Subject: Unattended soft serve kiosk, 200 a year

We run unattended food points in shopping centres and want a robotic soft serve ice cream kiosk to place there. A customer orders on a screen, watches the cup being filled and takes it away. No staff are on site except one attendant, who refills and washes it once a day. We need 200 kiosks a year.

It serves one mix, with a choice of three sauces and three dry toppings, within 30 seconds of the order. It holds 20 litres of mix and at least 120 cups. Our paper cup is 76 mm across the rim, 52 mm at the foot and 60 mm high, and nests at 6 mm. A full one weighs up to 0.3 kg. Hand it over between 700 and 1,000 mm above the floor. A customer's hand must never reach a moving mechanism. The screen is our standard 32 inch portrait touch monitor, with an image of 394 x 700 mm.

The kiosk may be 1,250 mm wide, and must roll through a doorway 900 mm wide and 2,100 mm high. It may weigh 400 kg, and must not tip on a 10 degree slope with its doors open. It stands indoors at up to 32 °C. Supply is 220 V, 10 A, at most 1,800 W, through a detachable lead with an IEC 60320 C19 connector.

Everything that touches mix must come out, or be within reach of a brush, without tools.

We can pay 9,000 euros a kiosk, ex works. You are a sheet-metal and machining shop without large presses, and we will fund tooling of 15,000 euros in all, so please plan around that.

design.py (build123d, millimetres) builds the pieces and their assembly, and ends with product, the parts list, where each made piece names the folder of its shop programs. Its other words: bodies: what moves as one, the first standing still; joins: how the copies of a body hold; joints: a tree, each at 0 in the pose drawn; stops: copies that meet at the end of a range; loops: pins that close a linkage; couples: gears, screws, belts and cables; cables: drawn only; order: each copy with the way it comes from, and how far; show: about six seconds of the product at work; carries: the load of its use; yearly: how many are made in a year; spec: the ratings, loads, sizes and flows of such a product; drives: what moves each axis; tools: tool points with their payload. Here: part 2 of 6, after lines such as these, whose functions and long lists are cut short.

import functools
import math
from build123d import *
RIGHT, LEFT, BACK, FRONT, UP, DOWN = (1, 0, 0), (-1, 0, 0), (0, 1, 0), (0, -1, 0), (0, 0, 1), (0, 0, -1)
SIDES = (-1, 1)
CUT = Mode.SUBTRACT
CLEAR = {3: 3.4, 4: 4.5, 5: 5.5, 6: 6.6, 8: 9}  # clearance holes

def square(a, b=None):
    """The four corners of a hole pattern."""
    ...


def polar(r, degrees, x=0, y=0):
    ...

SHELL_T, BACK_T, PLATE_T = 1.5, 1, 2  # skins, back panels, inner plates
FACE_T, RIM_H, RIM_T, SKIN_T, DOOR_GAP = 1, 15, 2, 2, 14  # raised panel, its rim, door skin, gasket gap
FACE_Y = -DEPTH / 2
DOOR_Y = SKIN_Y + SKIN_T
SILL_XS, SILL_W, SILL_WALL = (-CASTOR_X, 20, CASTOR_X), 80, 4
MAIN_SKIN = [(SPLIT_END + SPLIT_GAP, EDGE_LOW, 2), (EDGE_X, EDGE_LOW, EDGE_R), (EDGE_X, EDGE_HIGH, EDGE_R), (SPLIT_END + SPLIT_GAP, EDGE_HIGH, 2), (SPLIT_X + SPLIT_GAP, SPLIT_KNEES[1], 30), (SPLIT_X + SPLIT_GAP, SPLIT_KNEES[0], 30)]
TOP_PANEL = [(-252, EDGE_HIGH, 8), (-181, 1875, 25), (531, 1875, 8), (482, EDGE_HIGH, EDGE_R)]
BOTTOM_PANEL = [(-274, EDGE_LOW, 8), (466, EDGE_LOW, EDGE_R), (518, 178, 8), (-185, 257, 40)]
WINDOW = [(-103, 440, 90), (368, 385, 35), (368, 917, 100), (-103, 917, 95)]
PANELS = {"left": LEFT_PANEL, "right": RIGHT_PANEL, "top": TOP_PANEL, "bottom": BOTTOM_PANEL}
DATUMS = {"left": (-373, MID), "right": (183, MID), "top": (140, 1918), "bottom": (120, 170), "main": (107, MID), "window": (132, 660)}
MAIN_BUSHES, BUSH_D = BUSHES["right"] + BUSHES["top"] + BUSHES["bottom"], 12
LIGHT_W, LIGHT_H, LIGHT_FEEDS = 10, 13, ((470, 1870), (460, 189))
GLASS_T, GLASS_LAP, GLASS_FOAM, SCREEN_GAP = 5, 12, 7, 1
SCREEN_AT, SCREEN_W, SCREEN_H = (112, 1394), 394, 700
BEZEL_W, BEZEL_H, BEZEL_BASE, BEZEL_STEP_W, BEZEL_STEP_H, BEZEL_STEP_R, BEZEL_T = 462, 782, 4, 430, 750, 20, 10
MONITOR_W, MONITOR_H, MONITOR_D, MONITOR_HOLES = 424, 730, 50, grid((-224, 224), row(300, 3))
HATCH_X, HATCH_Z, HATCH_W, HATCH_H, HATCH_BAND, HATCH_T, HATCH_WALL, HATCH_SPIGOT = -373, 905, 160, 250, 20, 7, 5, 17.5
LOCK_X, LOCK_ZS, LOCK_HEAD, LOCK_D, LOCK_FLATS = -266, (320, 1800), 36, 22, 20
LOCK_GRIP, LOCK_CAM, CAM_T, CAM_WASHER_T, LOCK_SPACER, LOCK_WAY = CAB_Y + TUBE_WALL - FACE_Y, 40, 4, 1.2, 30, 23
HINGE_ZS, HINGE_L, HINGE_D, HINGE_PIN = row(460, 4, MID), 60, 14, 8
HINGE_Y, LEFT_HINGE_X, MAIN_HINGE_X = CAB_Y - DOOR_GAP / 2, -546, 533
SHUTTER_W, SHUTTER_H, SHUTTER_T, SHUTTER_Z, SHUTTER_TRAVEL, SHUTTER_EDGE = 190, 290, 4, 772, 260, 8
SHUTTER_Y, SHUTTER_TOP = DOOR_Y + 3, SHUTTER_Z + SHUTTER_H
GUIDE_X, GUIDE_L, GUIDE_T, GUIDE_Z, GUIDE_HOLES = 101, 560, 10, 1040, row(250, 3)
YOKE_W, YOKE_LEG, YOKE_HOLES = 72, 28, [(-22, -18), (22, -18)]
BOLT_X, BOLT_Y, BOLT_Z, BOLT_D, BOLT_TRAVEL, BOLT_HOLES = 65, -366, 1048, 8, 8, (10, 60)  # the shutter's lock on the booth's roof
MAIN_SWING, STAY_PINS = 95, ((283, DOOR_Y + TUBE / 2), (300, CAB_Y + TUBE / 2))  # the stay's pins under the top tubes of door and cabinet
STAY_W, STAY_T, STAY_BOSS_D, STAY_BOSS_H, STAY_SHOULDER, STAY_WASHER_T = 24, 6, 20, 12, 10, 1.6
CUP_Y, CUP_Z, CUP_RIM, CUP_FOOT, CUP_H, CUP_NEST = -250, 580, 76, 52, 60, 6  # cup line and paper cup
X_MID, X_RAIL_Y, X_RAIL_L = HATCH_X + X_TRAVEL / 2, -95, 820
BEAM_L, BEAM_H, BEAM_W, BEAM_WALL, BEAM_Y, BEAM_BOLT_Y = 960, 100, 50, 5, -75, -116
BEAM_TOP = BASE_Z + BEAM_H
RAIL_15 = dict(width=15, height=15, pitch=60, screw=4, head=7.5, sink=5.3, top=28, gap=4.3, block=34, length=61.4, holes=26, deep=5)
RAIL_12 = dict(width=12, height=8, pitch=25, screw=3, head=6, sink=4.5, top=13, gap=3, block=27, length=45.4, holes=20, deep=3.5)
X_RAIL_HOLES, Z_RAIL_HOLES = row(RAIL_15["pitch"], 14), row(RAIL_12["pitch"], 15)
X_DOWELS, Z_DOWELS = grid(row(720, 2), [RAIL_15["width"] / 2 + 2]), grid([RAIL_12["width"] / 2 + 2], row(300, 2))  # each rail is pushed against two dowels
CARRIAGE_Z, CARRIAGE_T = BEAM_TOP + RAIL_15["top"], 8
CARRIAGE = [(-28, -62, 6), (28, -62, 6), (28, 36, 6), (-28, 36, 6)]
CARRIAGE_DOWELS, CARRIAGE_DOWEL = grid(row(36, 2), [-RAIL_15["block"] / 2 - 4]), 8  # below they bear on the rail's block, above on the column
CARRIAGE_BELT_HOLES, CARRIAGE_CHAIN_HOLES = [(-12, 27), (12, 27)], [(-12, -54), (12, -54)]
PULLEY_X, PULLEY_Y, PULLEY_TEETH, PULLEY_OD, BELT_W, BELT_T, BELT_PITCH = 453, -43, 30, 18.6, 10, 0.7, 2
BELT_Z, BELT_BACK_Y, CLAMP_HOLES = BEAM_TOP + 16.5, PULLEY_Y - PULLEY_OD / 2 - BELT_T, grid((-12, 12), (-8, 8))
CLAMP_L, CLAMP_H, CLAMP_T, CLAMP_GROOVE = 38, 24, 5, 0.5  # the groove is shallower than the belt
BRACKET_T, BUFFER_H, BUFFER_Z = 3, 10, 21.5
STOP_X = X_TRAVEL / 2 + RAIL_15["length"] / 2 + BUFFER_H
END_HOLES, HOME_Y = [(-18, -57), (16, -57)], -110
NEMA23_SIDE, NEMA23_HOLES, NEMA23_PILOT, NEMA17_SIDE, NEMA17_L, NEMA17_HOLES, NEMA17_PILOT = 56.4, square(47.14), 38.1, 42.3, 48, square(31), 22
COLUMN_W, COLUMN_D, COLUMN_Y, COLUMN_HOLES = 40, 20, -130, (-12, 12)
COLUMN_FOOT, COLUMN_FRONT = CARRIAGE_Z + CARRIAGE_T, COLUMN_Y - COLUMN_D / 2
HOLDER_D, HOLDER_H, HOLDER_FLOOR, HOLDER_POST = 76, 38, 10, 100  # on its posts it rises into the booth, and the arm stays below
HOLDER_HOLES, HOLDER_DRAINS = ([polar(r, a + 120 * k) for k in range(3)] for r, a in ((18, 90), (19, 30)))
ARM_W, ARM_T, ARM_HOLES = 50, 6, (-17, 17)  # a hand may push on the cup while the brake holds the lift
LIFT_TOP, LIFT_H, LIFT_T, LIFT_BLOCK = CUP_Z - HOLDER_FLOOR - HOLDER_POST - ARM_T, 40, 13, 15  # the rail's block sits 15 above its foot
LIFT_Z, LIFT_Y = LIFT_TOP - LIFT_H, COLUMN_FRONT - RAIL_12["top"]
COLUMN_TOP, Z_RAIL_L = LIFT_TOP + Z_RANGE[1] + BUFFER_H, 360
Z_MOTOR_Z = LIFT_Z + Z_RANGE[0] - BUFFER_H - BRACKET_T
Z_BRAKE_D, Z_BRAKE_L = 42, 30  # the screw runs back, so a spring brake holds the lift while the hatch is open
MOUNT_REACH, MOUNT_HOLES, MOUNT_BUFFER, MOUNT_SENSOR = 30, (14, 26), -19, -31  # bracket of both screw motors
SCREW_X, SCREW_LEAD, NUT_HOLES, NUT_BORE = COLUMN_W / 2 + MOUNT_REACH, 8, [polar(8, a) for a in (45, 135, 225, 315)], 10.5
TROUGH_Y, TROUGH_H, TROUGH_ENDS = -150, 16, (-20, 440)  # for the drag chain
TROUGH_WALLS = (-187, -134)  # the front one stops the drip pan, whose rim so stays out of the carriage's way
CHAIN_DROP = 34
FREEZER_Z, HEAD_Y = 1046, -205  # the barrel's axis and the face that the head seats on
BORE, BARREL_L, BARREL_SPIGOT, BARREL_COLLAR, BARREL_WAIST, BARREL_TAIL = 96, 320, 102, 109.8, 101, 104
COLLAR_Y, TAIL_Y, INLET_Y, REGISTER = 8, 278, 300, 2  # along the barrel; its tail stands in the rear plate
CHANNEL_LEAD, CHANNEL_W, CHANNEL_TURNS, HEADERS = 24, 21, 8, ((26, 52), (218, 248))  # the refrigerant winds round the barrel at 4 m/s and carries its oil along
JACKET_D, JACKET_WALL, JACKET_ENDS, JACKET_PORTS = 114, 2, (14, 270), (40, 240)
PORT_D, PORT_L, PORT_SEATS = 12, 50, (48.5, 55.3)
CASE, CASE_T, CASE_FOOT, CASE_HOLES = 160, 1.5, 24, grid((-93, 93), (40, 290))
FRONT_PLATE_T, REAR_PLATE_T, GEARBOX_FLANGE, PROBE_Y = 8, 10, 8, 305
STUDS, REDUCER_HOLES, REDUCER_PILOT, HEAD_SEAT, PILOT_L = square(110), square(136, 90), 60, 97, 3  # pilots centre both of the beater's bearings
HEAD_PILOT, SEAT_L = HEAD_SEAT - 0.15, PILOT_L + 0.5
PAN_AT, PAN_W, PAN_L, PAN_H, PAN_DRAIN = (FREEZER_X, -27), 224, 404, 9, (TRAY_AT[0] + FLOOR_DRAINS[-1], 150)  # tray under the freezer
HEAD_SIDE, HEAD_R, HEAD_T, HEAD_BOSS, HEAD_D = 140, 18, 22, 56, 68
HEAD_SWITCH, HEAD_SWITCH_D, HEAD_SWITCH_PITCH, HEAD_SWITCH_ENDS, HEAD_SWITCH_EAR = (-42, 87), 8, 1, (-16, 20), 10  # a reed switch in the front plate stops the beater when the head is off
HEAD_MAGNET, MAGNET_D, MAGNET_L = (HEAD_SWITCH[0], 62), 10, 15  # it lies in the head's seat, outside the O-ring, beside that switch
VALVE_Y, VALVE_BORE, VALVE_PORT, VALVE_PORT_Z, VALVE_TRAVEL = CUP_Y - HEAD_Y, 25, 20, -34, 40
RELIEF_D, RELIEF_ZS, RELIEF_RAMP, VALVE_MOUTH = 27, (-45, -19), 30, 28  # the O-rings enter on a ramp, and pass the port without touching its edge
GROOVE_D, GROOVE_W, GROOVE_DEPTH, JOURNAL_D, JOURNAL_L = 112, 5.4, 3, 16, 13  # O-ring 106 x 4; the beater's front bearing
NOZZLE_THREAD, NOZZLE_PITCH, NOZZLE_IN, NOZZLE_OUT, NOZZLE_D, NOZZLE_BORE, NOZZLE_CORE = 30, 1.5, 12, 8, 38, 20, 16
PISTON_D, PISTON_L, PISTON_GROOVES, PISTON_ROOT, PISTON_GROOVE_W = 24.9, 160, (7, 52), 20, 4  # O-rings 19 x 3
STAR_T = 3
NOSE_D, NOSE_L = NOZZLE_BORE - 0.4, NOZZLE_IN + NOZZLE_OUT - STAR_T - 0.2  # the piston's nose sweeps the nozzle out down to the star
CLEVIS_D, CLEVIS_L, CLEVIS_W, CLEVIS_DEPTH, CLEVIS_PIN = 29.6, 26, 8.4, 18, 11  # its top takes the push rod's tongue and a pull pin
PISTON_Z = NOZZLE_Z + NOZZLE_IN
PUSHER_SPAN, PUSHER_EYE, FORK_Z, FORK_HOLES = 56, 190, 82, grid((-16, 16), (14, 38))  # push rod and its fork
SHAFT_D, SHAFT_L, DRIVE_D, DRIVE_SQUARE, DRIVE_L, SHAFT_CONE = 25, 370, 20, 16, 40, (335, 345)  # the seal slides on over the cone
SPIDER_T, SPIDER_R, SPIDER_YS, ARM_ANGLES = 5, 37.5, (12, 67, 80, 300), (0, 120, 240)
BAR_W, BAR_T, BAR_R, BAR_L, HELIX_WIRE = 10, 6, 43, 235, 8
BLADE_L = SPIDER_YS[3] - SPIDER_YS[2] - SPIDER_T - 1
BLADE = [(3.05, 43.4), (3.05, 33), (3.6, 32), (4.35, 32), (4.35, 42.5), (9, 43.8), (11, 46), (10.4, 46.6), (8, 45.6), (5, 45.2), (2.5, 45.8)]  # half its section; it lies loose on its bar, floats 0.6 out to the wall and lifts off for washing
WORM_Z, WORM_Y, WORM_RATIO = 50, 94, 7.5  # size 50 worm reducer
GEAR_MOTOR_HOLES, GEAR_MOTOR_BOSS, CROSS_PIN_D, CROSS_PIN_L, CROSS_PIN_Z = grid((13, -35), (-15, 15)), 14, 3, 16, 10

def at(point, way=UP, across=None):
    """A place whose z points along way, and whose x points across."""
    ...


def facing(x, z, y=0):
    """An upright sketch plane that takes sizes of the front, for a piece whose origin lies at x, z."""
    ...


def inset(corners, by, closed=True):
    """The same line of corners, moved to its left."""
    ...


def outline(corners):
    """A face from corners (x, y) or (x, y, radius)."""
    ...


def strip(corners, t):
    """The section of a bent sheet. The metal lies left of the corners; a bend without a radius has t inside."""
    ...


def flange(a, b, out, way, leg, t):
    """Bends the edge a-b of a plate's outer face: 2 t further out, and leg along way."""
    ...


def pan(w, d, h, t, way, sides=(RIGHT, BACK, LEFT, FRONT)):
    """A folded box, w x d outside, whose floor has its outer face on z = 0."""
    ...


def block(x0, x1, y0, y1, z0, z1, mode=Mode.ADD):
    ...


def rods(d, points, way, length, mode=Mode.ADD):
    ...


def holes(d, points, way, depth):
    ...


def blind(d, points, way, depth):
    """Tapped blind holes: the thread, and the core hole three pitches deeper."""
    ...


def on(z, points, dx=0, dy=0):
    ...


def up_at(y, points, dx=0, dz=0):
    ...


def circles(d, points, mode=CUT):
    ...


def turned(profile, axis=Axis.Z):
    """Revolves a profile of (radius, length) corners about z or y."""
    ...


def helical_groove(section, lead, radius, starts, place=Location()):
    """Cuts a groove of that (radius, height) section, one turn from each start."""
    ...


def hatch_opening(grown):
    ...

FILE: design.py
def panel_face(which):
    with BuildPart() as face:
        with BuildSketch(facing(*DATUMS[which])):
            add(outline(PANELS[which]))
            if which == "left":
                with Locations((HATCH_X, HATCH_Z)):
                    hatch_opening(HATCH_WALL + 0.25)
                add([Pos(LOCK_X, z) * lock_section(0.2) for z in LOCK_ZS], mode=CUT)
            if which == "right":
                add(outline(inset(WINDOW, -2)), mode=CUT)
                with Locations(SCREEN_AT):
                    RectangleRounded(SCREEN_W + 4, SCREEN_H + 4, 4, mode=CUT)
        extrude(amount=FACE_T)
    return face.part


def rim_line(which):
    """A rim starts in the middle of its panel's longest side, and ends 0.5 short of there."""
    corners = PANELS[which]
    k = max(range(len(corners)), key=lambda i: math.dist(corners[i - 1][:2], corners[i][:2]))
    a, b = Vector(*corners[k - 1][:2]), Vector(*corners[k][:2])
    start, end = (a + b) / 2, (a + b) / 2 - (b - a).normalized() * 0.5
    return [(start.X, start.Y), *corners[k:], *corners[:k], (end.X, end.Y)]


def panel_rim(which):
    with BuildPart() as rim:
        with BuildSketch(facing(*DATUMS[which])):
            add(strip(rim_line(which), RIM_T))
        extrude(amount=RIM_H)
    return rim.part


def make_left_panel():
    return panel_face("left")


def make_right_panel():
    return panel_face("right")


def make_top_panel():
    return panel_face("top")


def make_bottom_panel():
    return panel_face("bottom")


def make_left_rim():
    return panel_rim("left")


def make_right_rim():
    return panel_rim("right")


def make_top_rim():
    return panel_rim("top")


def make_bottom_rim():
    return panel_rim("bottom")


def make_weld_bush():
    with BuildPart() as bush:
        rods(BUSH_D, [(0, 0, 0)], UP, RIM_H)
        holes(4, [(0, 0, 0)], UP, RIM_H)
    return bush.part


def light_strip(which, line):
    with BuildPart() as light:
        with BuildSketch(facing(*DATUMS[which])):
            add(strip(line, LIGHT_W))
            add(outline(MAIN_SKIN), mode=Mode.INTERSECT)
        extrude(amount=LIGHT_H)
    return light.part


def make_top_light():
    return light_strip("top", TOP_PANEL[2::-1])


def make_bottom_light():
    return light_strip("bottom", [BOTTOM_PANEL[0], BOTTOM_PANEL[3], BOTTOM_PANEL[2]])


def make_snap_bush():  # its barbs are left off
    with BuildPart() as bush:
        turned([(2.75, -SKIN_T), (4, -SKIN_T), (4, 0), (5.5, 0), (5.5, 1.5), (2.75, 1.5)])
    return bush.part


def window_ring(inner, outer, y0, y1):
    ring = outline(inset(WINDOW, -outer))
    ring = ring if inner is None else Face(ring.outer_wire(), [outline(inset(WINDOW, -inner)).outer_wire()])
    extrude(facing(*DATUMS["window"], y0) * ring, amount=y1 - y0, dir=BACK)


def make_window_trim():
    with BuildPart() as trim:
        window_ring(0, 6, -2, 0)
        window_ring(0, 2, 0, FACE_T + 4)
    return trim.part


def make_window_gasket():
    with BuildPart() as gasket:
        window_ring(2, GLASS_LAP + 2, 0, GLASS_FOAM)
    return gasket.part


def make_window():
    with BuildPart() as pane:
        window_ring(None, GLASS_LAP, 0, GLASS_T)
    return pane.part


def make_bezel():
    with BuildPart() as bezel:
        with BuildSketch():
            RectangleRounded(BEZEL_W, BEZEL_H, 8)
        extrude(amount=BEZEL_BASE)
        with BuildSketch():
            RectangleRounded(BEZEL_STEP_W, BEZEL_STEP_H, BEZEL_STEP_R)
        extrude(amount=BEZEL_T)
        chamfer(bezel.faces().sort_by(Axis.Z)[-1].edges(), 1.5)
        with BuildSketch():
            RectangleRounded(SCREEN_W, SCREEN_H, 5)
        extrude(amount=BEZEL_T, mode=CUT)
    return bezel.part


def make_monitor():
    ear = DOOR_Y - FACE_Y - FACE_T - SCREEN_GAP
    with BuildPart() as monitor:
        block(-MONITOR_W / 2, MONITOR_W / 2, 3, MONITOR_D, -MONITOR_H / 2, MONITOR_H / 2)
        block(-MONITOR_W / 2 - 20, MONITOR_W / 2 + 20, ear, ear + 2, -MONITOR_H / 2 + 40, MONITOR_H / 2 - 40)
        block(-130, 130, MONITOR_D, MONITOR_D + 14, -150, 150)  # its controller and sockets
        holes(CLEAR[4], up_at(ear, MONITOR_HOLES), BACK, 2)
    return monitor.part


def make_touch_glass():
    with BuildPart() as glass:
        block(-MONITOR_W / 2, MONITOR_W / 2, 0, 3, -MONITOR_H / 2, MONITOR_H / 2)
    return glass.part


def make_screen_gasket():
    with BuildPart() as gasket:
        with BuildSketch(Plane.XZ):
            Rectangle(MONITOR_W - 2, MONITOR_H - 2)
            Rectangle(MONITOR_W - 22, MONITOR_H - 22, mode=CUT)
        extrude(amount=-1.5 * SCREEN_GAP)
    return gasket.part


def make_hatch_rim():
    with BuildPart() as rim:
        with BuildSketch():
            SlotOverall(HATCH_H + 2 * HATCH_BAND, HATCH_W + 2 * HATCH_BAND, rotation=90)
        extrude(amount=HATCH_T)
        fillet(rim.faces().sort_by(Axis.Z)[-1].edges(), 4)
        with BuildSketch():
            SlotOverall(HATCH_H + 2 * HATCH_WALL, HATCH_W + 2 * HATCH_WALL, rotation=90)
        extrude(amount=-HATCH_SPIGOT)
        with BuildSketch():
            SlotOverall(HATCH_H, HATCH_W, rotation=90)
        extrude(amount=HATCH_SPIGOT, both=True, mode=CUT)
    return rim.part


def make_shutter():
    with BuildPart() as shutter:
        with BuildSketch(Plane.XZ):
            RectangleRounded(SHUTTER_W, SHUTTER_H, 3, align=(Align.CENTER, Align.MAX))
            circles(CLEAR[3], YOKE_HOLES)
            circles(BOLT_D + 3, [(BOLT_X, BOLT_Z - SHUTTER_TOP)])  # the bolt drops in only when the shutter is shut
        extrude(amount=-SHUTTER_T)
    return shutter.part


def make_soft_edge():
    with BuildPart() as edge:
        with BuildSketch(Plane.YZ):
            add(outline([(0, 0), (0, -SHUTTER_EDGE, 1.5), (SHUTTER_T, -SHUTTER_EDGE, 1.5), (SHUTTER_T, 0)]))
        extrude(amount=SHUTTER_W / 2 - 8, both=True)
    return edge.part


GUIDE_SLOT = (SHUTTER_W / 2 + 0.3 - GUIDE_X, SHUTTER_Y - DOOR_Y - 0.3, SHUTTER_Y - DOOR_Y + SHUTTER_T + 0.3)
GUIDE_SECTION = [(-11, 0), (5, 0), (5, GUIDE_T), (-11, GUIDE_T), (-11, GUIDE_SLOT[2]), (GUIDE_SLOT[0], GUIDE_SLOT[2]), GUIDE_SLOT[:2], (-11, GUIDE_SLOT[1])]


def make_shutter_guide():
    with BuildPart() as guide:
        extrude(outline(GUIDE_SECTION), amount=GUIDE_L / 2, both=True)
        holes(CLEAR[3], [(0, 0, z) for z in GUIDE_HOLES], BACK, GUIDE_T)
    return guide.part


def make_shutter_sill():
    with BuildPart() as sill:
        with BuildSketch(Plane.YZ):
            add(strip([(16, 0), (0, 0), (0, -20)], PLATE_T))
        extrude(amount=70, both=True)
    return sill.part


def make_shutter_yoke():
    reach = DOOR_Y + MOUNT_REACH - SHUTTER_Y - SHUTTER_T
    with BuildPart() as yoke:
        with BuildSketch(Plane.YZ):
            add(strip([(reach + 13, BRACKET_T), (0, BRACKET_T), (0, -YOKE_LEG)], BRACKET_T))
        extrude(amount=YOKE_W / 2, both=True)
        holes(3, up_at(0, YOKE_HOLES), BACK, BRACKET_T)
        holes(NUT_BORE, [(0, reach, 0)], UP, BRACKET_T)
        holes(3, on(0, NUT_HOLES, 0, reach), UP, BRACKET_T)
    return yoke.part


def hinge_half(upper, reach, bore):
    """Half of a hinge. Its leaf lies on the door (upper) or the cabinet, and reaches along x; without a bore it has a pin."""
    s, r = (1 if upper else -1), HINGE_D / 2
    with BuildPart() as half:
        rods(HINGE_D - 1, [(0, 0, 0)], (0, 0, s), HINGE_L / 2)
        chamfer(half.faces().sort_by(Axis.Z)[-1 if upper else 0].edges(), 1)
        block(0, reach, -s * r, -s * (r - 3), s * 0.5, s * (HINGE_L / 2 - 1))
        if bore:
            holes(HINGE_PIN + (0.1 if upper else 0), [(0, 0, 0)], (0, 0, s), bore)
        else:
            rods(HINGE_PIN, [(0, 0, 0)], UP, 20)
            chamfer(half.faces().sort_by(Axis.Z)[-1].edges(), 1)
    return half.part


def make_left_hinge_foot():
    return hinge_half(False, 24, HINGE_L / 2)


def make_left_hinge_eye():
    return hinge_half(True, 24, HINGE_L / 2)


def make_left_hinge_pin():
    r, top = HINGE_PIN / 2, HINGE_L / 2 + 0.2
    with BuildPart() as pin:
        turned([(0, 2 - top), (r - 0.6, 2 - top), (r, 3 - top), (r, top), (5.5, top), (5.5, top + 1.5, 1), (0, top + 1.5)])
    return pin.part


def make_main_hinge_foot():
    return hinge_half(False, -13, 0)


def make_main_hinge_eye():
    return hinge_half(True, -13, 22)


STAY_OPEN = Vector(MAIN_HINGE_X, HINGE_Y) + (Vector(*STAY_PINS[0]) - Vector(MAIN_HINGE_X, HINGE_Y)).rotate(Axis.Z, MAIN_SWING)
STAY_SLOT = (math.dist(*STAY_PINS) - 6, (STAY_OPEN - Vector(*STAY_PINS[1])).length - 0.15)


def make_door_stay():
    """About the door's pin. The cabinet's pin runs in the slot between friction washers, and stops the door at its end."""
    with BuildPart() as stay:
        with BuildSketch():
            SlotCenterPoint((STAY_SLOT[1] / 2 + 1, 0), (0, 0), STAY_W)
            SlotCenterPoint((sum(STAY_SLOT) / 2, 0), (STAY_SLOT[1], 0), 8.3, mode=CUT)
            Circle(8.2 / 2, mode=CUT)
        extrude(amount=-STAY_T)
    return stay.part


def make_stay_boss():
    with BuildPart() as boss:
        rods(STAY_BOSS_D, [(0, 0, 0)], UP, STAY_BOSS_H)
        holes(6, [(0, 0, 0)], UP, STAY_BOSS_H)
    return boss.part


def make_stay_screw():
    """ISO 7379, shoulder 8, M6; the shoulder seats on z = 0."""
    top = STAY_SHOULDER + 5.5
    with BuildPart() as screw:
        turned([(0, -11), (2.4, -11), (3, -10.4), (3, -2.6), (2.3, -2.6), (2.3, 0), (4, 0), (4, STAY_SHOULDER), (6.5, STAY_SHOULDER), (6.5, top - 0.5), (6, top), (0, top)])
        with BuildSketch(Plane.XY.offset(top)):
            RegularPolygon(2, 6, major_radius=False)
        extrude(amount=-3.3, mode=CUT)
    return screw.part


def washer(bore, d, t):
    with BuildPart() as ring:
        turned([(bore / 2, 0), (d / 2, 0), (d / 2, t), (bore / 2, t)])
    return ring.part


def make_stay_washer():
    return washer(8.4, 16, STAY_WASHER_T)


def make_wave_washer():
    return washer(8.4, 16, 0.5)


def lock_section(play):
    with BuildSketch() as section:
        Circle((LOCK_D + play) / 2)
        Rectangle(LOCK_D + 1, LOCK_FLATS + play, mode=Mode.INTERSECT)
    return section.sketch.face()


def make_lock():
    with BuildPart() as lock:
        turned([(0, 0), (LOCK_HEAD / 2, 0), (LOCK_HEAD / 2, 2), (LOCK_HEAD / 2 - 3, 5), (0, 5)])
        extrude(lock_section(0), amount=-LOCK_GRIP + 0.2)
        holes(28.2, [(0, 0, 2)], UP, 3)
        holes(14.1, [(0, 0, 5)], DOWN, LOCK_GRIP + 5)
    return lock.part


def make_lock_plug():
    with BuildPart() as plug:
        rods(28, [(0, 0, 2)], UP, 3)
        rods(14, [(0, 0, 2)], DOWN, LOCK_GRIP + 2)
        block(-4, 4, -4, 4, -LOCK_GRIP, 0.2 - CAM_T - LOCK_GRIP)
        with BuildSketch(Plane.XY.offset(5)):
            with GridLocations(17, 1, 2, 1):
                SlotOverall(16, 4, rotation=90)  # grip of the dust shutter
            Rectangle(2.4, 10)  # keyway
        extrude(amount=-2.5, mode=CUT)
        holes(5, [(0, 0, 0.2 - CAM_T - LOCK_GRIP)], UP, 10)
    return plug.part


def make_lock_cam():
    with BuildPart() as cam:
        with BuildSketch():
            add(outline([(-9, -9, 8), (LOCK_CAM, -9, 6), (LOCK_CAM, 9, 6), (-9, 9, 8)]))
            Rectangle(8.1, 8.1, mode=CUT)
        extrude(amount=-CAM_T)
        with BuildSketch(Plane.YZ.offset(14)):
            add([outline([(s * 3, 0), (s * 9, -2.5), (s * 9, 0)][::s]) for s in SIDES])  # a hand pushes the door to, and these ramps draw it the last 2.5
        extrude(amount=LOCK_CAM, mode=CUT)
    return cam.part


def make_cam_washer():
    return washer(5.3, 15, CAM_WASHER_T)


def make_lock_spacer():
    with BuildPart() as spacer:
        rods(LOCK_SPACER, [(0, 0, 0)], UP, RIM_H)
        holes(LOCK_WAY, [(0, 0, 0)], UP, RIM_H)
    return spacer.part


def panel_nut(d, across, height):
    with BuildPart() as nut:
        with BuildSketch():
            RegularPolygon(across / 2, 6, major_radius=False)
            Circle(d / 2, mode=CUT)
        extrude(amount=height)
    return nut.part


def make_panel_nut():
    return panel_nut(LOCK_D, 27, 5)


# Cup handler


def make_x_beam():
    """Channel, open to the front; the origin is the middle of its web's back."""
    with BuildPart() as beam:
        with BuildSketch(Plane.YZ):
            Rectangle(BEAM_W, BEAM_H, align=(Align.MAX, Align.CENTER))
            with Locations((-BEAM_WALL, 0)):
                Rectangle(BEAM_W, BEAM_H - 2 * BEAM_WALL, align=(Align.MAX, Align.CENTER), mode=CUT)
        extrude(amount=BEAM_L / 2, both=True)
        holes(4, [(x, X_RAIL_Y - BEAM_Y, BEAM_H / 2) for x in X_RAIL_HOLES], DOWN, BEAM_WALL)
        holes(5, [(s * (PULLEY_X + x), PULLEY_Y + y - BEAM_Y, BEAM_H / 2) for s in SIDES for x, y in END_HOLES], DOWN, BEAM_WALL)
        holes(CLEAR[8], [(x - X_MID, BEAM_BOLT_Y - BEAM_Y, -BEAM_H / 2) for x in SILL_XS], UP, BEAM_H)  # for the bolts below, and their key above
        holes(4, on(BEAM_H / 2, X_DOWELS, 0, X_RAIL_Y - BEAM_Y), DOWN, BEAM_WALL)
    return beam.part


def rail_section(size, play=0):
    w, h = size["width"] / 2, size["height"]
    half = [(w, 0), (w, 0.45 * h), (0.8 * w, 0.58 * h), (0.8 * w, 0.68 * h), (w, 0.8 * h), (w, h)]
    return Plane.YZ * outline(inset(half + [(-y, z) for y, z in half[::-1]], -play))


def ball_rail(size, length, places):
    with BuildPart() as rail:
        extrude(rail_section(size), amount=length / 2, both=True)
        holes(size["screw"] + 0.5, [(x, 0, 0) for x in places], UP, size["height"])
        holes(size["head"], [(x, 0, size["height"]) for x in places], DOWN, size["sink"])
    return rail.part


def ball_block(size):
    """The origin is the middle of its top."""
    w, half, low = size["block"] / 2, size["length"] / 2, size["gap"] - size["top"]
    with BuildPart() as carriage:
        block(-0.68 * half, 0.68 * half, -w, w, low, 0)
        block(-half, half, 0.5 - w, w - 0.5, low, -0.6)  # end caps with their wipers
        extrude(Pos(0, 0, -size["top"]) * rail_section(size, 0.05), amount=half, both=True, mode=CUT)
        holes(size["screw"], on(0, square(size["holes"])), DOWN, size["deep"])
    return carriage.part


def make_x_rail():
    return ball_rail(RAIL_15, X_RAIL_L, X_RAIL_HOLES)


def make_x_block():
    return ball_block(RAIL_15)


def make_z_rail():
    return ball_rail(RAIL_12, Z_RAIL_L, Z_RAIL_HOLES)


def make_z_block():
    return ball_block(RAIL_12)


def end_plate(s):
    """Plate at the right (1) or left (-1) end of the beam, about its pulley's axis, with a tab for the buffer."""
    t, tab, front = BRACKET_T, STOP_X - PULLEY_X, X_RAIL_Y - 25 - PULLEY_Y
    with BuildPart() as plate:
        with BuildSketch():
            add(outline([(s * (tab + 2 * t), front), (s * 33, front, 4), (s * 33, 33, 4), (s * (tab + 2 * t), 33, 4)][::s]))
            if s > 0:
                Circle(NEMA23_PILOT / 2 + 0.15, mode=CUT)
                circles(CLEAR[5], NEMA23_HOLES)
                circles(CLEAR[5], END_HOLES)
            else:
                Circle(5 / 2, mode=CUT)
                with Locations(*[(-x, y) for x, y in END_HOLES]):
                    SlotOverall(CLEAR[5] + 6, CLEAR[5], mode=CUT)  # the belt is tensioned here
        extrude(amount=t)
        flange((s * (tab + 2 * t), front, 0), (s * (tab + 2 * t), front + 37, 0), (-s, 0, 0), UP, BUFFER_Z + 6, t)
        holes(4, [(s * tab, X_RAIL_Y - PULLEY_Y, BUFFER_Z)], (s, 0, 0), t)
        if s < 0:
            holes(5, [(-tab, HOME_Y - PULLEY_Y, BUFFER_Z - 2)], LEFT, t)
    return plate.part


def make_motor_plate():
    return end_plate(1)


def make_idler_plate():
    return end_plate(-1)


def make_x_motor():
    """NEMA 23 x 56."""
    with BuildPart() as motor:
        block(-NEMA23_SIDE / 2, NEMA23_SIDE / 2, -NEMA23_SIDE / 2, NEMA23_SIDE / 2, -56, 0)
        chamfer(motor.edges().filter_by(Axis.Z), 3)
        with BuildSketch(Plane.XY.offset(-5)):
            with Locations(*[(1.2 * x, 1.2 * y) for x, y in NEMA23_HOLES]):
                RectangleRounded(20, 20, 5)  # room for the screw heads
        extrude(amount=-51, mode=CUT)
        rods(NEMA23_PILOT, [(0, 0, 0)], UP, 1.6)
        block(-8, 8, NEMA23_SIDE / 2, NEMA23_SIDE / 2 + 6, -52, -44)  # socket
        holes(5.2, on(0, NEMA23_HOLES), DOWN, 5)
        holes(8.1, [(0, 0, 2)], DOWN, 52)
        holes(36, [(0, 0, -10)], DOWN, 32)
    return motor.part


def make_plate_nut():
    return panel_nut(5, 8, 4.7)


def make_x_rotor():
    with BuildPart() as rotor:
        rods(8, [(0, 0, -49.9)], UP, 70.9)
        rods(35.6, [(0, 0, -10.1)], DOWN, 31.8)
        block(3.5, 5, -4, 4, 4, 21, CUT)
    return rotor.part


def toothed_wheel(bore):
    """2 mm round-tooth pulley between its flanges, about the belt's middle."""
    half = BELT_W / 2 + 0.5
    with BuildPart() as wheel:
        with BuildSketch():
            Circle(PULLEY_OD / 2)
            with PolarLocations(PULLEY_OD / 2 - 0.2, PULLEY_TEETH):
                Circle(0.55, mode=CUT)
        extrude(amount=half, both=True)
        rods(23, [(0, 0, -half - 1), (0, 0, half)], UP, 1)
        Cylinder(bore / 2, 2 * half + 2, mode=CUT)
    return wheel.part


def make_pulley():
    with BuildPart() as pulley:
        add(toothed_wheel(8))
        rods(18, [(0, 0, -6.5)], DOWN, 6)
        holes(8, [(0, 0, 0)], DOWN, 13)
        holes(4, [(0, 0, -9.5)], RIGHT, 9)
    return pulley.part


def make_idler():
    with BuildPart() as idler:
        add(toothed_wheel(8.1))
    return idler.part


def make_idler_sleeve():
    low = BEAM_TOP + BRACKET_T - BELT_Z
    with BuildPart() as sleeve:
        turned([(2.6, low), (6, low), (6, -6.8), (4, -6.8), (4, 6.8), (5.5, 6.8), (5.5, 8), (2.6, 8)])
    return sleeve.part


def make_belt():
    with BuildPart() as belt:  # only its back is drawn, without the 936 teeth that the pulleys and the clamp grip
        with BuildSketch():
            SlotCenterToCenter(2 * PULLEY_X, PULLEY_OD + 2 * BELT_T)
            SlotCenterToCenter(2 * PULLEY_X, PULLEY_OD, mode=CUT)
        extrude(amount=BELT_W / 2, both=True)
    return belt.part


def make_belt_bracket():
    """About the belt's back, at its middle."""
    top = COLUMN_FOOT + BRACKET_T - BELT_Z
    with BuildPart() as bracket:
        with BuildSketch(Plane.YZ):
            add(strip([(0, -13), (0, top), (X_RAIL_Y + 20 - BELT_BACK_Y, top)], BRACKET_T))
        extrude(amount=19, both=True)
        holes(3, up_at(0, CLAMP_HOLES), FRONT, BRACKET_T)
        holes(CLEAR[4], on(top, CARRIAGE_BELT_HOLES, 0, X_RAIL_Y - BELT_BACK_Y), DOWN, BRACKET_T)
    return bracket.part


def make_belt_clamp():
    with BuildPart() as clamp:
        block(-CLAMP_L / 2, CLAMP_L / 2, 0, CLAMP_T, -CLAMP_H / 2, CLAMP_H / 2)
        block(-CLAMP_L / 2, CLAMP_L / 2, 0, CLAMP_GROOVE, -BELT_W / 2 - 0.2, BELT_W / 2 + 0.2, CUT)
        holes(CLEAR[3], up_at(0, CLAMP_HOLES), BACK, CLAMP_T)
    return clamp.part


def make_carriage_plate():
    with BuildPart() as plate:
        with BuildSketch():
            add(outline(CARRIAGE))
            circles(CLEAR[4], square(RAIL_15["holes"]))
            circles(CLEAR[5], [(x, COLUMN_Y - X_RAIL_Y) for x in COLUMN_HOLES])
            circles(4, CARRIAGE_BELT_HOLES + CARRIAGE_CHAIN_HOLES)
            circles(CARRIAGE_DOWEL, CARRIAGE_DOWELS)
        extrude(amount=CARRIAGE_T)
    return plate.part


def make_chain_bracket():
    """Holds the drag chain's moving end under the carriage's front edge."""
    front = CARRIAGE[0][1] - CARRIAGE_CHAIN_HOLES[0][1] - 2 * BRACKET_T
    with BuildPart() as bracket:
        with BuildSketch(Plane.YZ):
            add(strip([(7, BRACKET_T), (front, BRACKET_T), (front, -CHAIN_DROP - 16)], BRACKET_T))
        extrude(amount=19, both=True)
        holes(CLEAR[4], [(x, 0, 0) for x, _ in CARRIAGE_CHAIN_HOLES], UP, BRACKET_T)
        holes(CLEAR[4], [(x, front, -CHAIN_DROP) for x, _ in CARRIAGE_CHAIN_HOLES], BACK, BRACKET_T)
    return bracket.part


def make_chain_trough():
    with BuildPart() as trough:
        pan(TROUGH_ENDS[1] - TROUGH_ENDS[0], TROUGH_WALLS[1] - TROUGH_WALLS[0], TROUGH_H, BACK_T, UP, (BACK, FRONT))
        holes(CLEAR[4], [(x - sum(TROUGH_ENDS) / 2, TROUGH_Y - sum(TROUGH_WALLS) / 2, 0) for x in SILL_XS[1:]], UP, BACK_T)
    return trough.part


COLUMN_L = COLUMN_TOP - COLUMN_FOOT
COLUMN_TAPS = [  # thread, places, way in, depth
    (5, [(x, 0, 0) for x in COLUMN_HOLES], UP, 14),
    (5, [(x, 0, COLUMN_L) for x in COLUMN_HOLES], DOWN, 11),
    (3, [(0, -COLUMN_D / 2, COLUMN_L - Z_RAIL_L / 2 + z) for z in Z_RAIL_HOLES[::2]], BACK, 8),
    (4, [(COLUMN_W / 2, 0, Z_MOTOR_Z - COLUMN_FOOT - z) for z in MOUNT_HOLES], LEFT, 9),
]
COLUMN_DOWELS = up_at(-COLUMN_D / 2, Z_DOWELS, 0, COLUMN_L - Z_RAIL_L / 2)


def make_column():
    with BuildPart() as column:
        block(-COLUMN_W / 2, COLUMN_W / 2, -COLUMN_D / 2, COLUMN_D / 2, 0, COLUMN_L)
        for tap in COLUMN_TAPS:
            blind(*tap)
        holes(4, COLUMN_DOWELS, BACK, COLUMN_D)
    return column.part


def dowel(d, length):
    """ISO 2338."""
    with BuildPart() as pin:
        rods(d, [(0, 0, 0)], UP, length)
        chamfer(pin.edges().filter_by(GeomType.CIRCLE), d / 10)
    return pin.part


def make_rail_dowel():
    return dowel(4, 10)


def make_carriage_dowel():
    return dowel(CARRIAGE_DOWEL, 16)


def make_cross_pin():
    return dowel(CROSS_PIN_D, CROSS_PIN_L)


def make_screw_mount():
    """About the motor's face, which lies under it; the leg runs down beside the motor."""
    t = BRACKET_T
    with BuildPart() as mount:
        with BuildSketch(Plane.XZ.offset(38)):
            add(strip([(23, t), (-MOUNT_REACH, t), (-MOUNT_REACH, -MOUNT_HOLES[1] - 8)], t))
        extrude(amount=-60)
        holes(NEMA17_PILOT + 0.3, [(0, 0, 0)], UP, t)
        holes(CLEAR[3], on(0, NEMA17_HOLES), UP, t)
        holes(4, [(0, MOUNT_BUFFER, 0)], UP, t)
        holes(5, [(0, MOUNT_SENSOR, 0)], UP, t)
        holes(CLEAR[4], [(-MOUNT_REACH, 0, -z) for z in MOUNT_HOLES], RIGHT, t)
    return mount.part

def make_screw_motor():
    """NEMA 17 x 48."""
    with BuildPart() as motor:
        block(-NEMA17_SIDE / 2, NEMA17_SIDE / 2, -NEMA17_SIDE / 2, NEMA17_SIDE / 2, -NEMA17_L, 0)
        chamfer(motor.edges().filter_by(Axis.Z), 4.5)
        rods(NEMA17_PILOT, [(0, 0, 0)], UP, 2)
        block(-8, 8, -NEMA17_SIDE / 2, -NEMA17_SIDE / 2 - 5, -46, -39)  # socket
        holes(3, on(0, NEMA17_HOLES), DOWN, 4.5)
        holes(8.1, [(0, 0, 2)], DOWN, 46)
        holes(26, [(0, 0, -9)], DOWN, 28)
    return motor.part


def make_z_motor():
    """The same motor, with a spring brake on its back."""
    with BuildPart() as motor:
        add(make_screw_motor())
        rods(Z_BRAKE_D, [(0, 0, -NEMA17_L)], DOWN, Z_BRAKE_L)
    return motor.part


def lead_screw(length):
    with BuildPart() as screw:
        turned([(0, -43.9), (4, -43.9), (4, -36.9), (12.8, -36.9), (12.8, -9.1), (4, -9.1), (4, length - 0.8), (3.2, length), (0, length)])
    return screw.part


Z_SCREW_L, SHUTTER_SCREW_L = 370, 300


def make_z_screw():
    return lead_screw(Z_SCREW_L)


def make_shutter_screw():
    return lead_screw(SHUTTER_SCREW_L)


def make_lead_nut():
    """The flange bears on z = 0; the barrel points to +z."""
    with BuildPart() as nut:
        turned([(4, -3.5), (11, -3.5), (11, 0), (5.1, 0), (5.1, 10), (4, 10)])
        holes(3.5, on(0, NUT_HOLES), DOWN, 3.5)
    return nut.part


def make_column_cap():
    with BuildPart() as cap:
        with BuildSketch():
            add(outline([(x, y, 3) for x, y in ((-COLUMN_W / 2, -COLUMN_D / 2), (SCREW_X - 12, -COLUMN_D / 2), (SCREW_X - 12, -27), (SCREW_X + 13, -27), (SCREW_X + 13, COLUMN_D / 2 + 2), (-COLUMN_W / 2, COLUMN_D / 2 + 2))]))
            circles(CLEAR[5], [(x, 0) for x in COLUMN_HOLES])
            circles(10, [(SCREW_X, 0)])
            circles(4, [(SCREW_X, MOUNT_BUFFER)])
        extrude(amount=BRACKET_T)
    return cap.part


def make_screw_bush():
    with BuildPart() as bush:
        turned([(4.05, -5), (4.7, -5), (5, -4.5), (5, 0), (7.5, 0), (7.5, 1), (4.05, 1)])
    return bush.part


LIFT_NUT = (SCREW_X, COLUMN_Y - LIFT_Y)
LIFT_OUTLINE = [(-25, -LIFT_T, 2), (SCREW_X + 14, -LIFT_T, 6), (SCREW_X + 14, LIFT_NUT[1] + 14, 6), (SCREW_X - 14, LIFT_NUT[1] + 14, 6), (SCREW_X - 14, 0, 9), (-25, 0, 2)]


def make_lift_block():
    with BuildPart() as lift:
        with BuildSketch():
            add(outline(LIFT_OUTLINE))
            circles(NUT_BORE, [LIFT_NUT])
        extrude(amount=LIFT_H)
        blind(3, on(0, NUT_HOLES, *LIFT_NUT), UP, 8)
        blind(4, [(x, -LIFT_T / 2, LIFT_H) for x in ARM_HOLES], DOWN, 12)
        holes(CLEAR[3], up_at(0, square(RAIL_12["holes"]), 0, LIFT_BLOCK), FRONT, LIFT_T)
    return lift.part


def make_arm():
    """About the cup's axis."""
    half, root = ARM_W / 2, LIFT_Y - CUP_Y
    with BuildPart() as arm:
        with BuildSketch():
            add(outline([(-half, -28, 12), (half, -28, 12), (half, root, 2), (-half, root, 2)]))
            circles(CLEAR[5], HOLDER_HOLES)
            circles(CLEAR[4], [(x, root - LIFT_T / 2) for x in ARM_HOLES])
        extrude(amount=ARM_T)
    return arm.part


CUP_SLOPE = (CUP_RIM / 2 - 2.5 - CUP_FOOT / 2) / CUP_H
HOLDER_SEAT = (CUP_FOOT / 2 + 0.3, CUP_FOOT / 2 + 0.3 + CUP_SLOPE * (HOLDER_H - HOLDER_FLOOR))


def make_cup_holder():
    """The sensor's lens lies flush in its floor, which drains."""
    with BuildPart() as holder:
        turned([(0, 0), (HOLDER_D / 2, 0), (HOLDER_D / 2, HOLDER_H - 1), (HOLDER_D / 2 - 1, HOLDER_H), (HOLDER_SEAT[1] + 4, HOLDER_H), (HOLDER_SEAT[1] - 5 * CUP_SLOPE, HOLDER_H - 5), (HOLDER_SEAT[0], HOLDER_FLOOR), (0, HOLDER_FLOOR)])
        holes(5, on(0, [(0, 0), *HOLDER_HOLES]), UP, HOLDER_FLOOR)
        holes(8, on(0, HOLDER_DRAINS), UP, HOLDER_FLOOR)
    return holder.part


def make_holder_post():
    return standoff(5, 8, HOLDER_POST, HOLDER_FLOOR)


def make_cup():
    r, lip = CUP_FOOT / 2, CUP_RIM / 2 - 2.5
    with BuildPart() as cup:
        turned([(0, 0), (r, 0), (lip, CUP_H - 2.5), (lip + 2.5, CUP_H - 2.5, 1), (lip + 2.5, CUP_H, 1), (lip - 0.3, CUP_H), (r - 0.6, 0.8), (0, 0.8)])
    return cup.part


def nested_cups(count):
    lip, top = CUP_RIM / 2 - 2.5, CUP_H + (count - 1) * CUP_NEST
    rims = [(r, CUP_H + k * CUP_NEST + z) for k in range(count) for r, z in ((lip, -2.5), (lip + 2.5, -1.2), (lip, 0))]
    with BuildPart() as stack:
        turned([(0, 0), (CUP_FOOT / 2, 0), *rims, (lip - 1, top), (CUP_FOOT / 2 - 1, top - CUP_H), (0, top - CUP_H)])
    return stack.part


def make_cup_stack():
    return nested_cups(40)


def make_last_cups():
    return nested_cups(7)


def make_buffer():
    """Its stud is cut back to the sheet's thickness."""
    with BuildPart() as buffer:
        turned([(0, -3), (2, -3), (2, 0), (5, 0), (5, BUFFER_H, 2), (0, BUFFER_H)])
    return buffer.part


def make_sensor(nose=PLATE_T):
    """M5 x 0.5 barrel; it looks along -z, and its lead leaves at +z."""
    with BuildPart() as sensor:
        rods(5, [(0, 0, -nose)], UP, nose + 15)
        with BuildSketch():
            RegularPolygon(3.5, 6, major_radius=False)
        extrude(amount=2.5)
    return sensor.part


def make_cup_sensor():
    return make_sensor(HOLDER_FLOOR)


# Freezer: pieces along the barrel have y along its axis


CHANNEL_START = sum(HEADERS[0]) / 2


def make_barrel():
    r, root, end, half = BARREL_COLLAR / 2, BARREL_WAIST / 2, BARREL_L + REGISTER, CHANNEL_W / 2
    with BuildPart() as barrel:
        turned([(BORE / 2, SEAT_L), (HEAD_SEAT / 2, SEAT_L), (HEAD_SEAT / 2, 0.5), (HEAD_SEAT / 2 + 0.5, 0), (BARREL_SPIGOT / 2, 0), (BARREL_SPIGOT / 2, COLLAR_Y), (r, COLLAR_Y), (r, TAIL_Y), (BARREL_TAIL / 2, TAIL_Y), (BARREL_TAIL / 2, end), (BORE / 2, end)], Axis.Y)
        helical_groove([(r + 1, -half), (root, -half), (root, half), (r + 1, half)], CHANNEL_LEAD, r, [CHANNEL_START + CHANNEL_LEAD * k for k in range(CHANNEL_TURNS)], at((0, 0, 0), BACK, UP))
        for a, b in HEADERS:
            revolve(outline([(r + 1, a), (root, a), (root, b), (r + 1, b)]), Axis.Y, mode=CUT)
        holes(PORT_D + 0.1, [(0, INLET_Y, 0)], UP, r)
    return barrel.part


def make_evaporator_jacket():
    with BuildPart() as jacket:
        rods(JACKET_D, [(0, JACKET_ENDS[0], 0)], BACK, JACKET_ENDS[1] - JACKET_ENDS[0])
        holes(JACKET_D - 2 * JACKET_WALL, [(0, 0, 0)], BACK, BARREL_L)
        holes(PORT_D + 0.1, [(0, y, 0) for y in JACKET_PORTS], UP, JACKET_D)
    return jacket.part


def make_port_tube():
    with BuildPart() as port:
        rods(PORT_D, [(0, 0, 0)], UP, PORT_L)
        holes(PORT_D - 2, [(0, 0, 0)], UP, PORT_L)
    return port.part


def make_front_plate():
    side, tongue, top = CASE / 2, PUSHER_SPAN / 2 + 3, FORK_Z + 50
    ear_x, ear_z = HEAD_SWITCH[0] - HEAD_SWITCH_EAR, HEAD_SWITCH[1] + HEAD_SWITCH_EAR
    with BuildPart() as plate:
        with BuildSketch(Plane.XZ):
            add(outline([(-side, -side, 2), (side, -side, 2), (side, side, 3), (tongue, side, 4), (tongue, top, 4), (-tongue, top, 4), (-tongue, ear_z, 4), (ear_x, ear_z, 4), (ear_x, side, 4), (-side, side, 3)]))
            Circle(BARREL_SPIGOT / 2 + 0.15, mode=CUT)
            circles(8, STUDS)
            circles(5, [(x, FORK_Z + z) for x, z in FORK_HOLES])
            circles(HEAD_SWITCH_D, [HEAD_SWITCH])
        extrude(amount=-FRONT_PLATE_T)
    return plate.part


def make_rear_plate():
    with BuildPart() as plate:
        with BuildSketch(Plane.XZ):
            RectangleRounded(CASE, CASE, 3)
            Circle(SHAFT_D / 2 + 2.5, mode=CUT)
            circles(8, REDUCER_HOLES)
        extrude(amount=-REAR_PLATE_T)
        holes(BARREL_TAIL + 0.1, [(0, 0, 0)], BACK, REGISTER)  # the seal runs on this floor
        holes(REDUCER_PILOT, [(0, REAR_PLATE_T, 0)], FRONT, PILOT_L + 0.5)
    return plate.part


CASE_PORTS = (*JACKET_PORTS, INLET_Y)


def make_freezer_case():
    h, t = CASE / 2, CASE_T
    with BuildPart() as case:
        with BuildSketch(Plane.XZ.offset(-FRONT_PLATE_T)):
            add(strip([(h + CASE_FOOT, t - h), (h, t - h), (h, h), (-h, h), (-h, t - h), (-h - CASE_FOOT, t - h)], t))
        extrude(amount=FRONT_PLATE_T - BARREL_L)
        holes(PORT_D + 2, [(0, y, h) for y in CASE_PORTS], DOWN, t)
        holes(10, [(h, PROBE_Y, 0)], LEFT, t)
        holes(CLEAR[5], on(-h, CASE_HOLES), UP, t)
    return case.part


def make_barrel_foam():
    h = CASE / 2 - CASE_T
    with BuildPart() as foam:
        with BuildSketch(Plane.XZ.offset(-FRONT_PLATE_T)):
            add(outline([(-h, -h), (h, -h), (h, h, CASE_T), (-h, h, CASE_T)]))
            Circle(JACKET_D / 2, mode=CUT)
        extrude(amount=FRONT_PLATE_T - BARREL_L)
        holes(PORT_D, [(0, y, 0) for y in CASE_PORTS], UP, CASE)
        holes(6, [(0, PROBE_Y, 0)], RIGHT, CASE)
    return foam.part


def make_probe():
    with BuildPart() as probe:
        rods(6, [(0, 0, 0)], UP, 35)
    return probe.part


SEAL_Y = SPIDER_YS[3] + SPIDER_T / 2


def make_shaft_seal():
    """Bellows on the beater, behind its last spider; its spring and the mix press its face ring on the rear plate."""
    r, face = SHAFT_D / 2, BARREL_L + REGISTER - SEAL_Y + 0.3
    with BuildPart() as seal:
        turned([(r - 0.2, 0), (17, 0), (17, 4), (21, 7), (17, 10), (17, 12), (20, 13), (20, face), (16, face), (14, 12), (14, 6), (r - 0.2, 6)], Axis.Y)
    return seal.part


def make_freezer_tray():  # it catches what sweats off the end plates or weeps past the seal; its corners are welded watertight, and are drawn as folded
    with BuildPart() as tray:
        pan(PAN_W, PAN_L, PAN_H, BACK_T, UP)
        holes(CLEAR[5], on(0, CASE_HOLES, 0, HEAD_Y - PAN_AT[1]), UP, BACK_T)
        holes(PORT_D + 0.2, on(0, [PAN_DRAIN], -PAN_AT[0], -PAN_AT[1]), UP, BACK_T)
    return tray.part


def make_beater_shaft():
    r, j, shoulder, end = SHAFT_D / 2, JOURNAL_D / 2 - 0.05, PILOT_L + 0.5, SHAFT_L + DRIVE_L
    with BuildPart() as shaft:
        turned([(0, 1 - JOURNAL_L), (j - 1, 1 - JOURNAL_L), (j, 2 - JOURNAL_L), (j, shoulder), (r - 0.5, shoulder), (r, shoulder + 0.5), (r, SHAFT_CONE[0]), (DRIVE_D / 2, SHAFT_CONE[1]), (DRIVE_D / 2, end - 2), (DRIVE_D / 2 - 2, end), (0, end)], Axis.Y)
        with BuildSketch(Plane.XZ.offset(-SHAFT_L)):
            Circle(r + 1)
            Rectangle(DRIVE_SQUARE - 0.1, DRIVE_SQUARE - 0.1, mode=CUT)
        extrude(amount=-DRIVE_L, mode=CUT)
    return shaft.part


def make_spider():
    with BuildPart() as spider:
        with BuildSketch():
            Circle(19)
            with PolarLocations(20, 3):
                Rectangle(40, 16)
            Circle(SPIDER_R, mode=Mode.INTERSECT)
            with PolarLocations(BAR_R - BAR_W / 2, 3):
                Rectangle(BAR_W, BAR_T + 0.2, mode=CUT)
            Circle(SHAFT_D / 2 + 0.1, mode=CUT)
        extrude(amount=SPIDER_T / 2, both=True)
    return spider.part


def make_blade_bar():
    with BuildPart() as bar:
        block(-BAR_W / 2, BAR_W / 2, -BAR_T / 2, BAR_T / 2, -BAR_L / 2, BAR_L / 2)
    return bar.part


BLADE_SECTION = [(r - BAR_R, u) for u, r in BLADE] + [(46 - BAR_R, 0)] + [(r - BAR_R, -u) for u, r in BLADE[::-1]]


def make_blade():
    with BuildPart() as blade:
        extrude(outline(BLADE_SECTION), amount=BLADE_L / 2, both=True)
    return blade.part


HELIX_R, HELIX_LEAD = SPIDER_R + HELIX_WIRE / 2, SPIDER_YS[1] - SPIDER_YS[0]
HELIX_OVER = 12  # degrees that it runs on past each spider


def make_pusher_helix():
    with BuildPart() as helix:
        with BuildLine() as path:
            Helix(HELIX_LEAD, HELIX_LEAD * (1 + HELIX_OVER / 180), HELIX_R)
        with BuildSketch(Plane(path.line @ 0, z_dir=BACK)):
            Circle(HELIX_WIRE / 2)
        sweep(path=path.line, is_frenet=True)
    return helix.part


def make_gearbox():
    """Size 50 worm gearbox with its output flange, about that flange."""
    with BuildPart() as box:
        with BuildSketch(Plane.XZ):
            RectangleRounded(158, 116, 10)
            circles(CLEAR[8], REDUCER_HOLES)
        extrude(amount=-GEARBOX_FLANGE)
        rods(REDUCER_PILOT - 0.05, [(0, 0, 0)], FRONT, PILOT_L)
        chamfer(box.faces().sort_by(Axis.Y)[0].edges(), 0.5)
        rods(76, [(0, 0, 0)], BACK, WORM_Y - 46)
        with BuildSketch(Plane.XZ.offset(46 - WORM_Y)):
            add(outline([(-56, -60, 14), (56, -60, 14), (56, 84, 14), (-56, 84, 14)]))
        extrude(amount=-92)
        rods(64, [(-56, WORM_Y, WORM_Z)], LEFT, 16)
        rods(120, [(-72, WORM_Y, WORM_Z)], LEFT, 8)
        holes(40.1, [(0, -PILOT_L, 0)], BACK, PILOT_L + WORM_Y + 46)
        holes(80, [(0, WORM_Y - 13.1, 0)], BACK, 26.2)
        holes(22.2, [(50, WORM_Y, WORM_Z)], LEFT, 130)
        holes(10, [(0, 24, 0)], DOWN, 40)  # leaking mix drips out here
    return box.part


def make_worm_wheel():
    with BuildPart() as wheel:
        turned([(0, SHAFT_L - BARREL_L - REAR_PLATE_T), (20, SHAFT_L - BARREL_L - REAR_PLATE_T), (20, WORM_Y - 13), (38.7, WORM_Y - 13), (38.7, WORM_Y + 13), (20, WORM_Y + 13), (20, WORM_Y + 46), (0, WORM_Y + 46)], Axis.Y)
        block(-DRIVE_SQUARE / 2, DRIVE_SQUARE / 2, 0, WORM_Y + 46, -DRIVE_SQUARE / 2, DRIVE_SQUARE / 2, CUT)
    return wheel.part


def make_beater_motor():
    """IEC 80 B14, about its flange; the terminal box is at +x."""
    with BuildPart() as motor:
        turned([(0, 0), (60, 0), (60, -22), (68, -28), (68, -172), (78, -172), (78, -237, 18), (0, -237)])
        with BuildSketch(Plane.XY.offset(-30)):
            with PolarLocations(71, 24):
                Rectangle(14, 3)
        extrude(amount=-142)
        block(60, 124, -49, 49, -140, -42)
        holes(22.2, [(0, 0, 0)], DOWN, 200)
        holes(71, [(0, 0, -45)], DOWN, 100)
    return motor.part


def make_beater_rotor():
    """Rotor and worm turn as one."""
    with BuildPart() as rotor:
        turned([(0, 129.9), (11, 129.9), (11, -45.1), (35, -45.1), (35, -144.9), (11, -144.9), (11, -199.9), (0, -199.9)])
    return rotor.part


def make_head():
    """About the middle of its seat, with z out of the barrel and y upward."""
    with BuildPart() as head:
        with BuildSketch():
            RectangleRounded(HEAD_SIDE, HEAD_SIDE, HEAD_R)
            circles(CLEAR[8], STUDS)
        extrude(amount=HEAD_T)
        with BuildSketch(Plane.XY.offset(HEAD_T)):
            Rectangle(HEAD_BOSS, HEAD_SIDE)
        extrude(amount=HEAD_D - HEAD_T)
        chamfer(head.edges().filter_by(Axis.Y).group_by(Axis.Z)[-1], 5)
        with BuildSketch():
            Circle((GROOVE_D + GROOVE_W) / 2)
            Circle((GROOVE_D - GROOVE_W) / 2, mode=CUT)
        extrude(amount=GROOVE_DEPTH, mode=CUT)
        rods(HEAD_PILOT, [(0, 0, 0)], DOWN, PILOT_L)
        chamfer(head.faces().sort_by(Axis.Z)[0].edges(), 1)
        holes(JOURNAL_D, [(0, 0, -PILOT_L)], UP, PILOT_L + JOURNAL_L)
        holes(MAGNET_D, on(0, [HEAD_MAGNET]), UP, MAGNET_L)
        holes(VALVE_PORT, [(0, VALVE_PORT_Z, -PILOT_L)], UP, PILOT_L - VALVE_Y)
        holes(VALVE_BORE, [(0, HEAD_SIDE / 2, -VALVE_Y)], FRONT, HEAD_SIDE)
        ramp, (low, high) = (RELIEF_D - VALVE_BORE) / 2 / math.tan(math.radians(RELIEF_RAMP)), RELIEF_ZS
        relief = outline([(0, low - ramp), (VALVE_BORE / 2, low - ramp), (RELIEF_D / 2, low), (RELIEF_D / 2, high), (VALVE_BORE / 2, high + ramp), (0, high + ramp)])
        top, lead_in = HEAD_SIDE / 2, (VALVE_MOUTH - VALVE_BORE) / 2 / math.tan(math.radians(RELIEF_RAMP))
        mouth = outline([(0, top - lead_in), (VALVE_BORE / 2, top - lead_in), (VALVE_MOUTH / 2, top), (0, top)])
        for section in (relief, mouth):
            revolve(Pos(0, 0, -VALVE_Y) * section, Axis((0, 0, -VALVE_Y), BACK), mode=CUT)
        holes(NOZZLE_THREAD, [(0, -HEAD_SIDE / 2, -VALVE_Y)], BACK, NOZZLE_IN + 1)
        holes(NOZZLE_THREAD - NOZZLE_PITCH, [(0, -HEAD_SIDE / 2, -VALVE_Y)], BACK, NOZZLE_CORE)
    return head.part


def make_head_magnet():
    return dowel(MAGNET_D, MAGNET_L)


def make_head_switch():
    """M8 x 1 barrel; its collar bears on z = 0, the reed lies at +z, and its lead leaves at -z."""
    tail, nose = HEAD_SWITCH_ENDS
    with BuildPart() as switch:
        rods(HEAD_SWITCH_D, [(0, 0, tail)], UP, nose - tail)
        with BuildSketch():
            RegularPolygon(5.5, 6, major_radius=False)
        extrude(amount=3)
    return switch.part


STAR = [(*polar(r, 30 * k), tip) for k, (r, tip) in enumerate([(12.4, 1.7), (4.6, 0.6)] * 6)]


def make_nozzle():
    r, t = NOZZLE_D / 2, NOZZLE_THREAD / 2
    with BuildPart() as nozzle:
        turned([(0, -NOZZLE_OUT), (r - 2, -NOZZLE_OUT), (r, 2 - NOZZLE_OUT), (r, 0), (t - 1.2, 0), (t - 1.2, 3), (t, 3), (t, NOZZLE_IN - 1), (t - 1, NOZZLE_IN), (NOZZLE_BORE / 2, NOZZLE_IN), (NOZZLE_BORE / 2, STAR_T - NOZZLE_OUT), (0, STAR_T - NOZZLE_OUT)])
        extrude(Plane.XY.offset(-NOZZLE_OUT) * outline(STAR), amount=STAR_T, dir=UP, mode=CUT)
    return nozzle.part


def make_piston():
    r, nose, top, neck = PISTON_D / 2, NOSE_D / 2, CLEVIS_D / 2, PISTON_L - CLEVIS_L
    grooves = [c for z in PISTON_GROOVES for c in ((r, z - PISTON_GROOVE_W / 2), (PISTON_ROOT / 2, z - PISTON_GROOVE_W / 2), (PISTON_ROOT / 2, z + PISTON_GROOVE_W / 2), (r, z + PISTON_GROOVE_W / 2))]
    with BuildPart() as piston:
        turned([(0, -NOSE_L), (nose - 0.5, -NOSE_L), (nose, 0.5 - NOSE_L), (nose, 0), (r - 1, 0), (r, 1), *grooves, (r, neck), (top, neck), (top, PISTON_L - 1), (top - 1, PISTON_L), (0, PISTON_L)])
        with BuildSketch(Plane.XZ):
            with Locations((0, PISTON_L)):
                SlotCenterToCenter(2 * CLEVIS_DEPTH, CLEVIS_W, rotation=90)
        extrude(amount=top, both=True, mode=CUT)
        holes(6.2, [(-top, 0, PISTON_L - CLEVIS_PIN)], RIGHT, CLEVIS_D)
    return piston.part


def make_pull_pin():  # its ring is drawn fast
    with BuildPart() as pin:
        turned([(0, -37), (2.1, -37), (3, -36.1), (3, 0), (5, 0), (5, 2), (3, 2), (3, 10), (0, 10)])
        with Locations((0, 2.3, -30.6)):
            Sphere(1.25)  # detent ball
        with Locations(at((0, 0, 19), BACK)):
            Torus(11.75, 0.75)
    return pin.part


def o_ring(bore, cord):
    with BuildPart() as ring:
        Torus((bore + cord) / 2, cord / 2)
    return ring.part


def make_piston_ring():
    return o_ring(19, 3)


def make_head_ring():
    return o_ring(106, 4)


def make_hand_nut():
    with BuildPart() as nut:
        rods(18, [(0, 0, 0)], UP, 34)
        with BuildSketch(Plane.XY.offset(34)):
            SlotOverall(38, 11)
            SlotOverall(38, 11, rotation=90)
        extrude(amount=10)
        holes(8, [(0, 0, 0)], UP, 26)
    return nut.part


def make_push_rod_case():
    """About the rod's shoulder when it is run out."""
    with BuildPart() as case:
        rods(24, [(0, 0, VALVE_TRAVEL + 2)], UP, 120)
        with BuildSketch(Plane.XY.offset(150)):
            with Locations((0, -17)):
                SlotCenterToCenter(34, 38, rotation=90)
        extrude(amount=30)
        rods(34, [(0, -34, 150)], DOWN, 72)
        block(-9, 9, -8, 8, 180, PUSHER_EYE)
        rods(16, [(-PUSHER_SPAN / 2, 0, PUSHER_EYE)], RIGHT, PUSHER_SPAN)  # the bolt clamps this eye once the rod is lined up
        holes(6.2, [(-PUSHER_SPAN / 2, 0, PUSHER_EYE)], RIGHT, PUSHER_SPAN)
        holes(16.1, [(0, 0, 0)], UP, 110 + VALVE_TRAVEL)
    return case.part


def make_push_rod():
    with BuildPart() as rod:
        rods(16, [(0, 0, 0.5)], UP, 109.5)
        block(-4, 4, -6.5, 6.5, 0.5 - CLEVIS_DEPTH, 0.5)
        holes(7.2, [(-4, 0, -CLEVIS_PIN)], RIGHT, 8)  # the pull pin's ball passes it; the shoulder pushes, the pin only pulls
    return rod.part


FORK_EYE = PISTON_Z + PISTON_L + PUSHER_EYE - FREEZER_Z - FORK_Z


def make_pivot_nut():
    with BuildPart() as nut:
        add(panel_nut(6, 10, 5.2))
        turned([(3, 5.2), (4.7, 5.2), (4, 7), (3, 7)])
    return nut.part


def make_push_rod_fork():
    half, t = PUSHER_SPAN / 2 + BRACKET_T, BRACKET_T
    with BuildPart() as fork:
        with BuildSketch():
            add(strip([(half, VALVE_Y - 12), (half, 0), (-half, 0), (-half, VALVE_Y - 12)], t))
        extrude(amount=FORK_EYE + 14)
        with BuildSketch(Plane.XZ):
            with Locations(*FORK_HOLES):
                SlotOverall(CLEAR[5] + 4, CLEAR[5], rotation=90)  # set so that the rod switches off as the piston seats
        extrude(amount=t, mode=CUT)
        holes(CLEAR[6], [(-half, VALVE_Y, FORK_EYE)], RIGHT, 2 * half)
        block(-half, half, VALVE_Y - 12, -20, 0, 70, CUT)  # room for the pull pin and a hand
    return fork.part
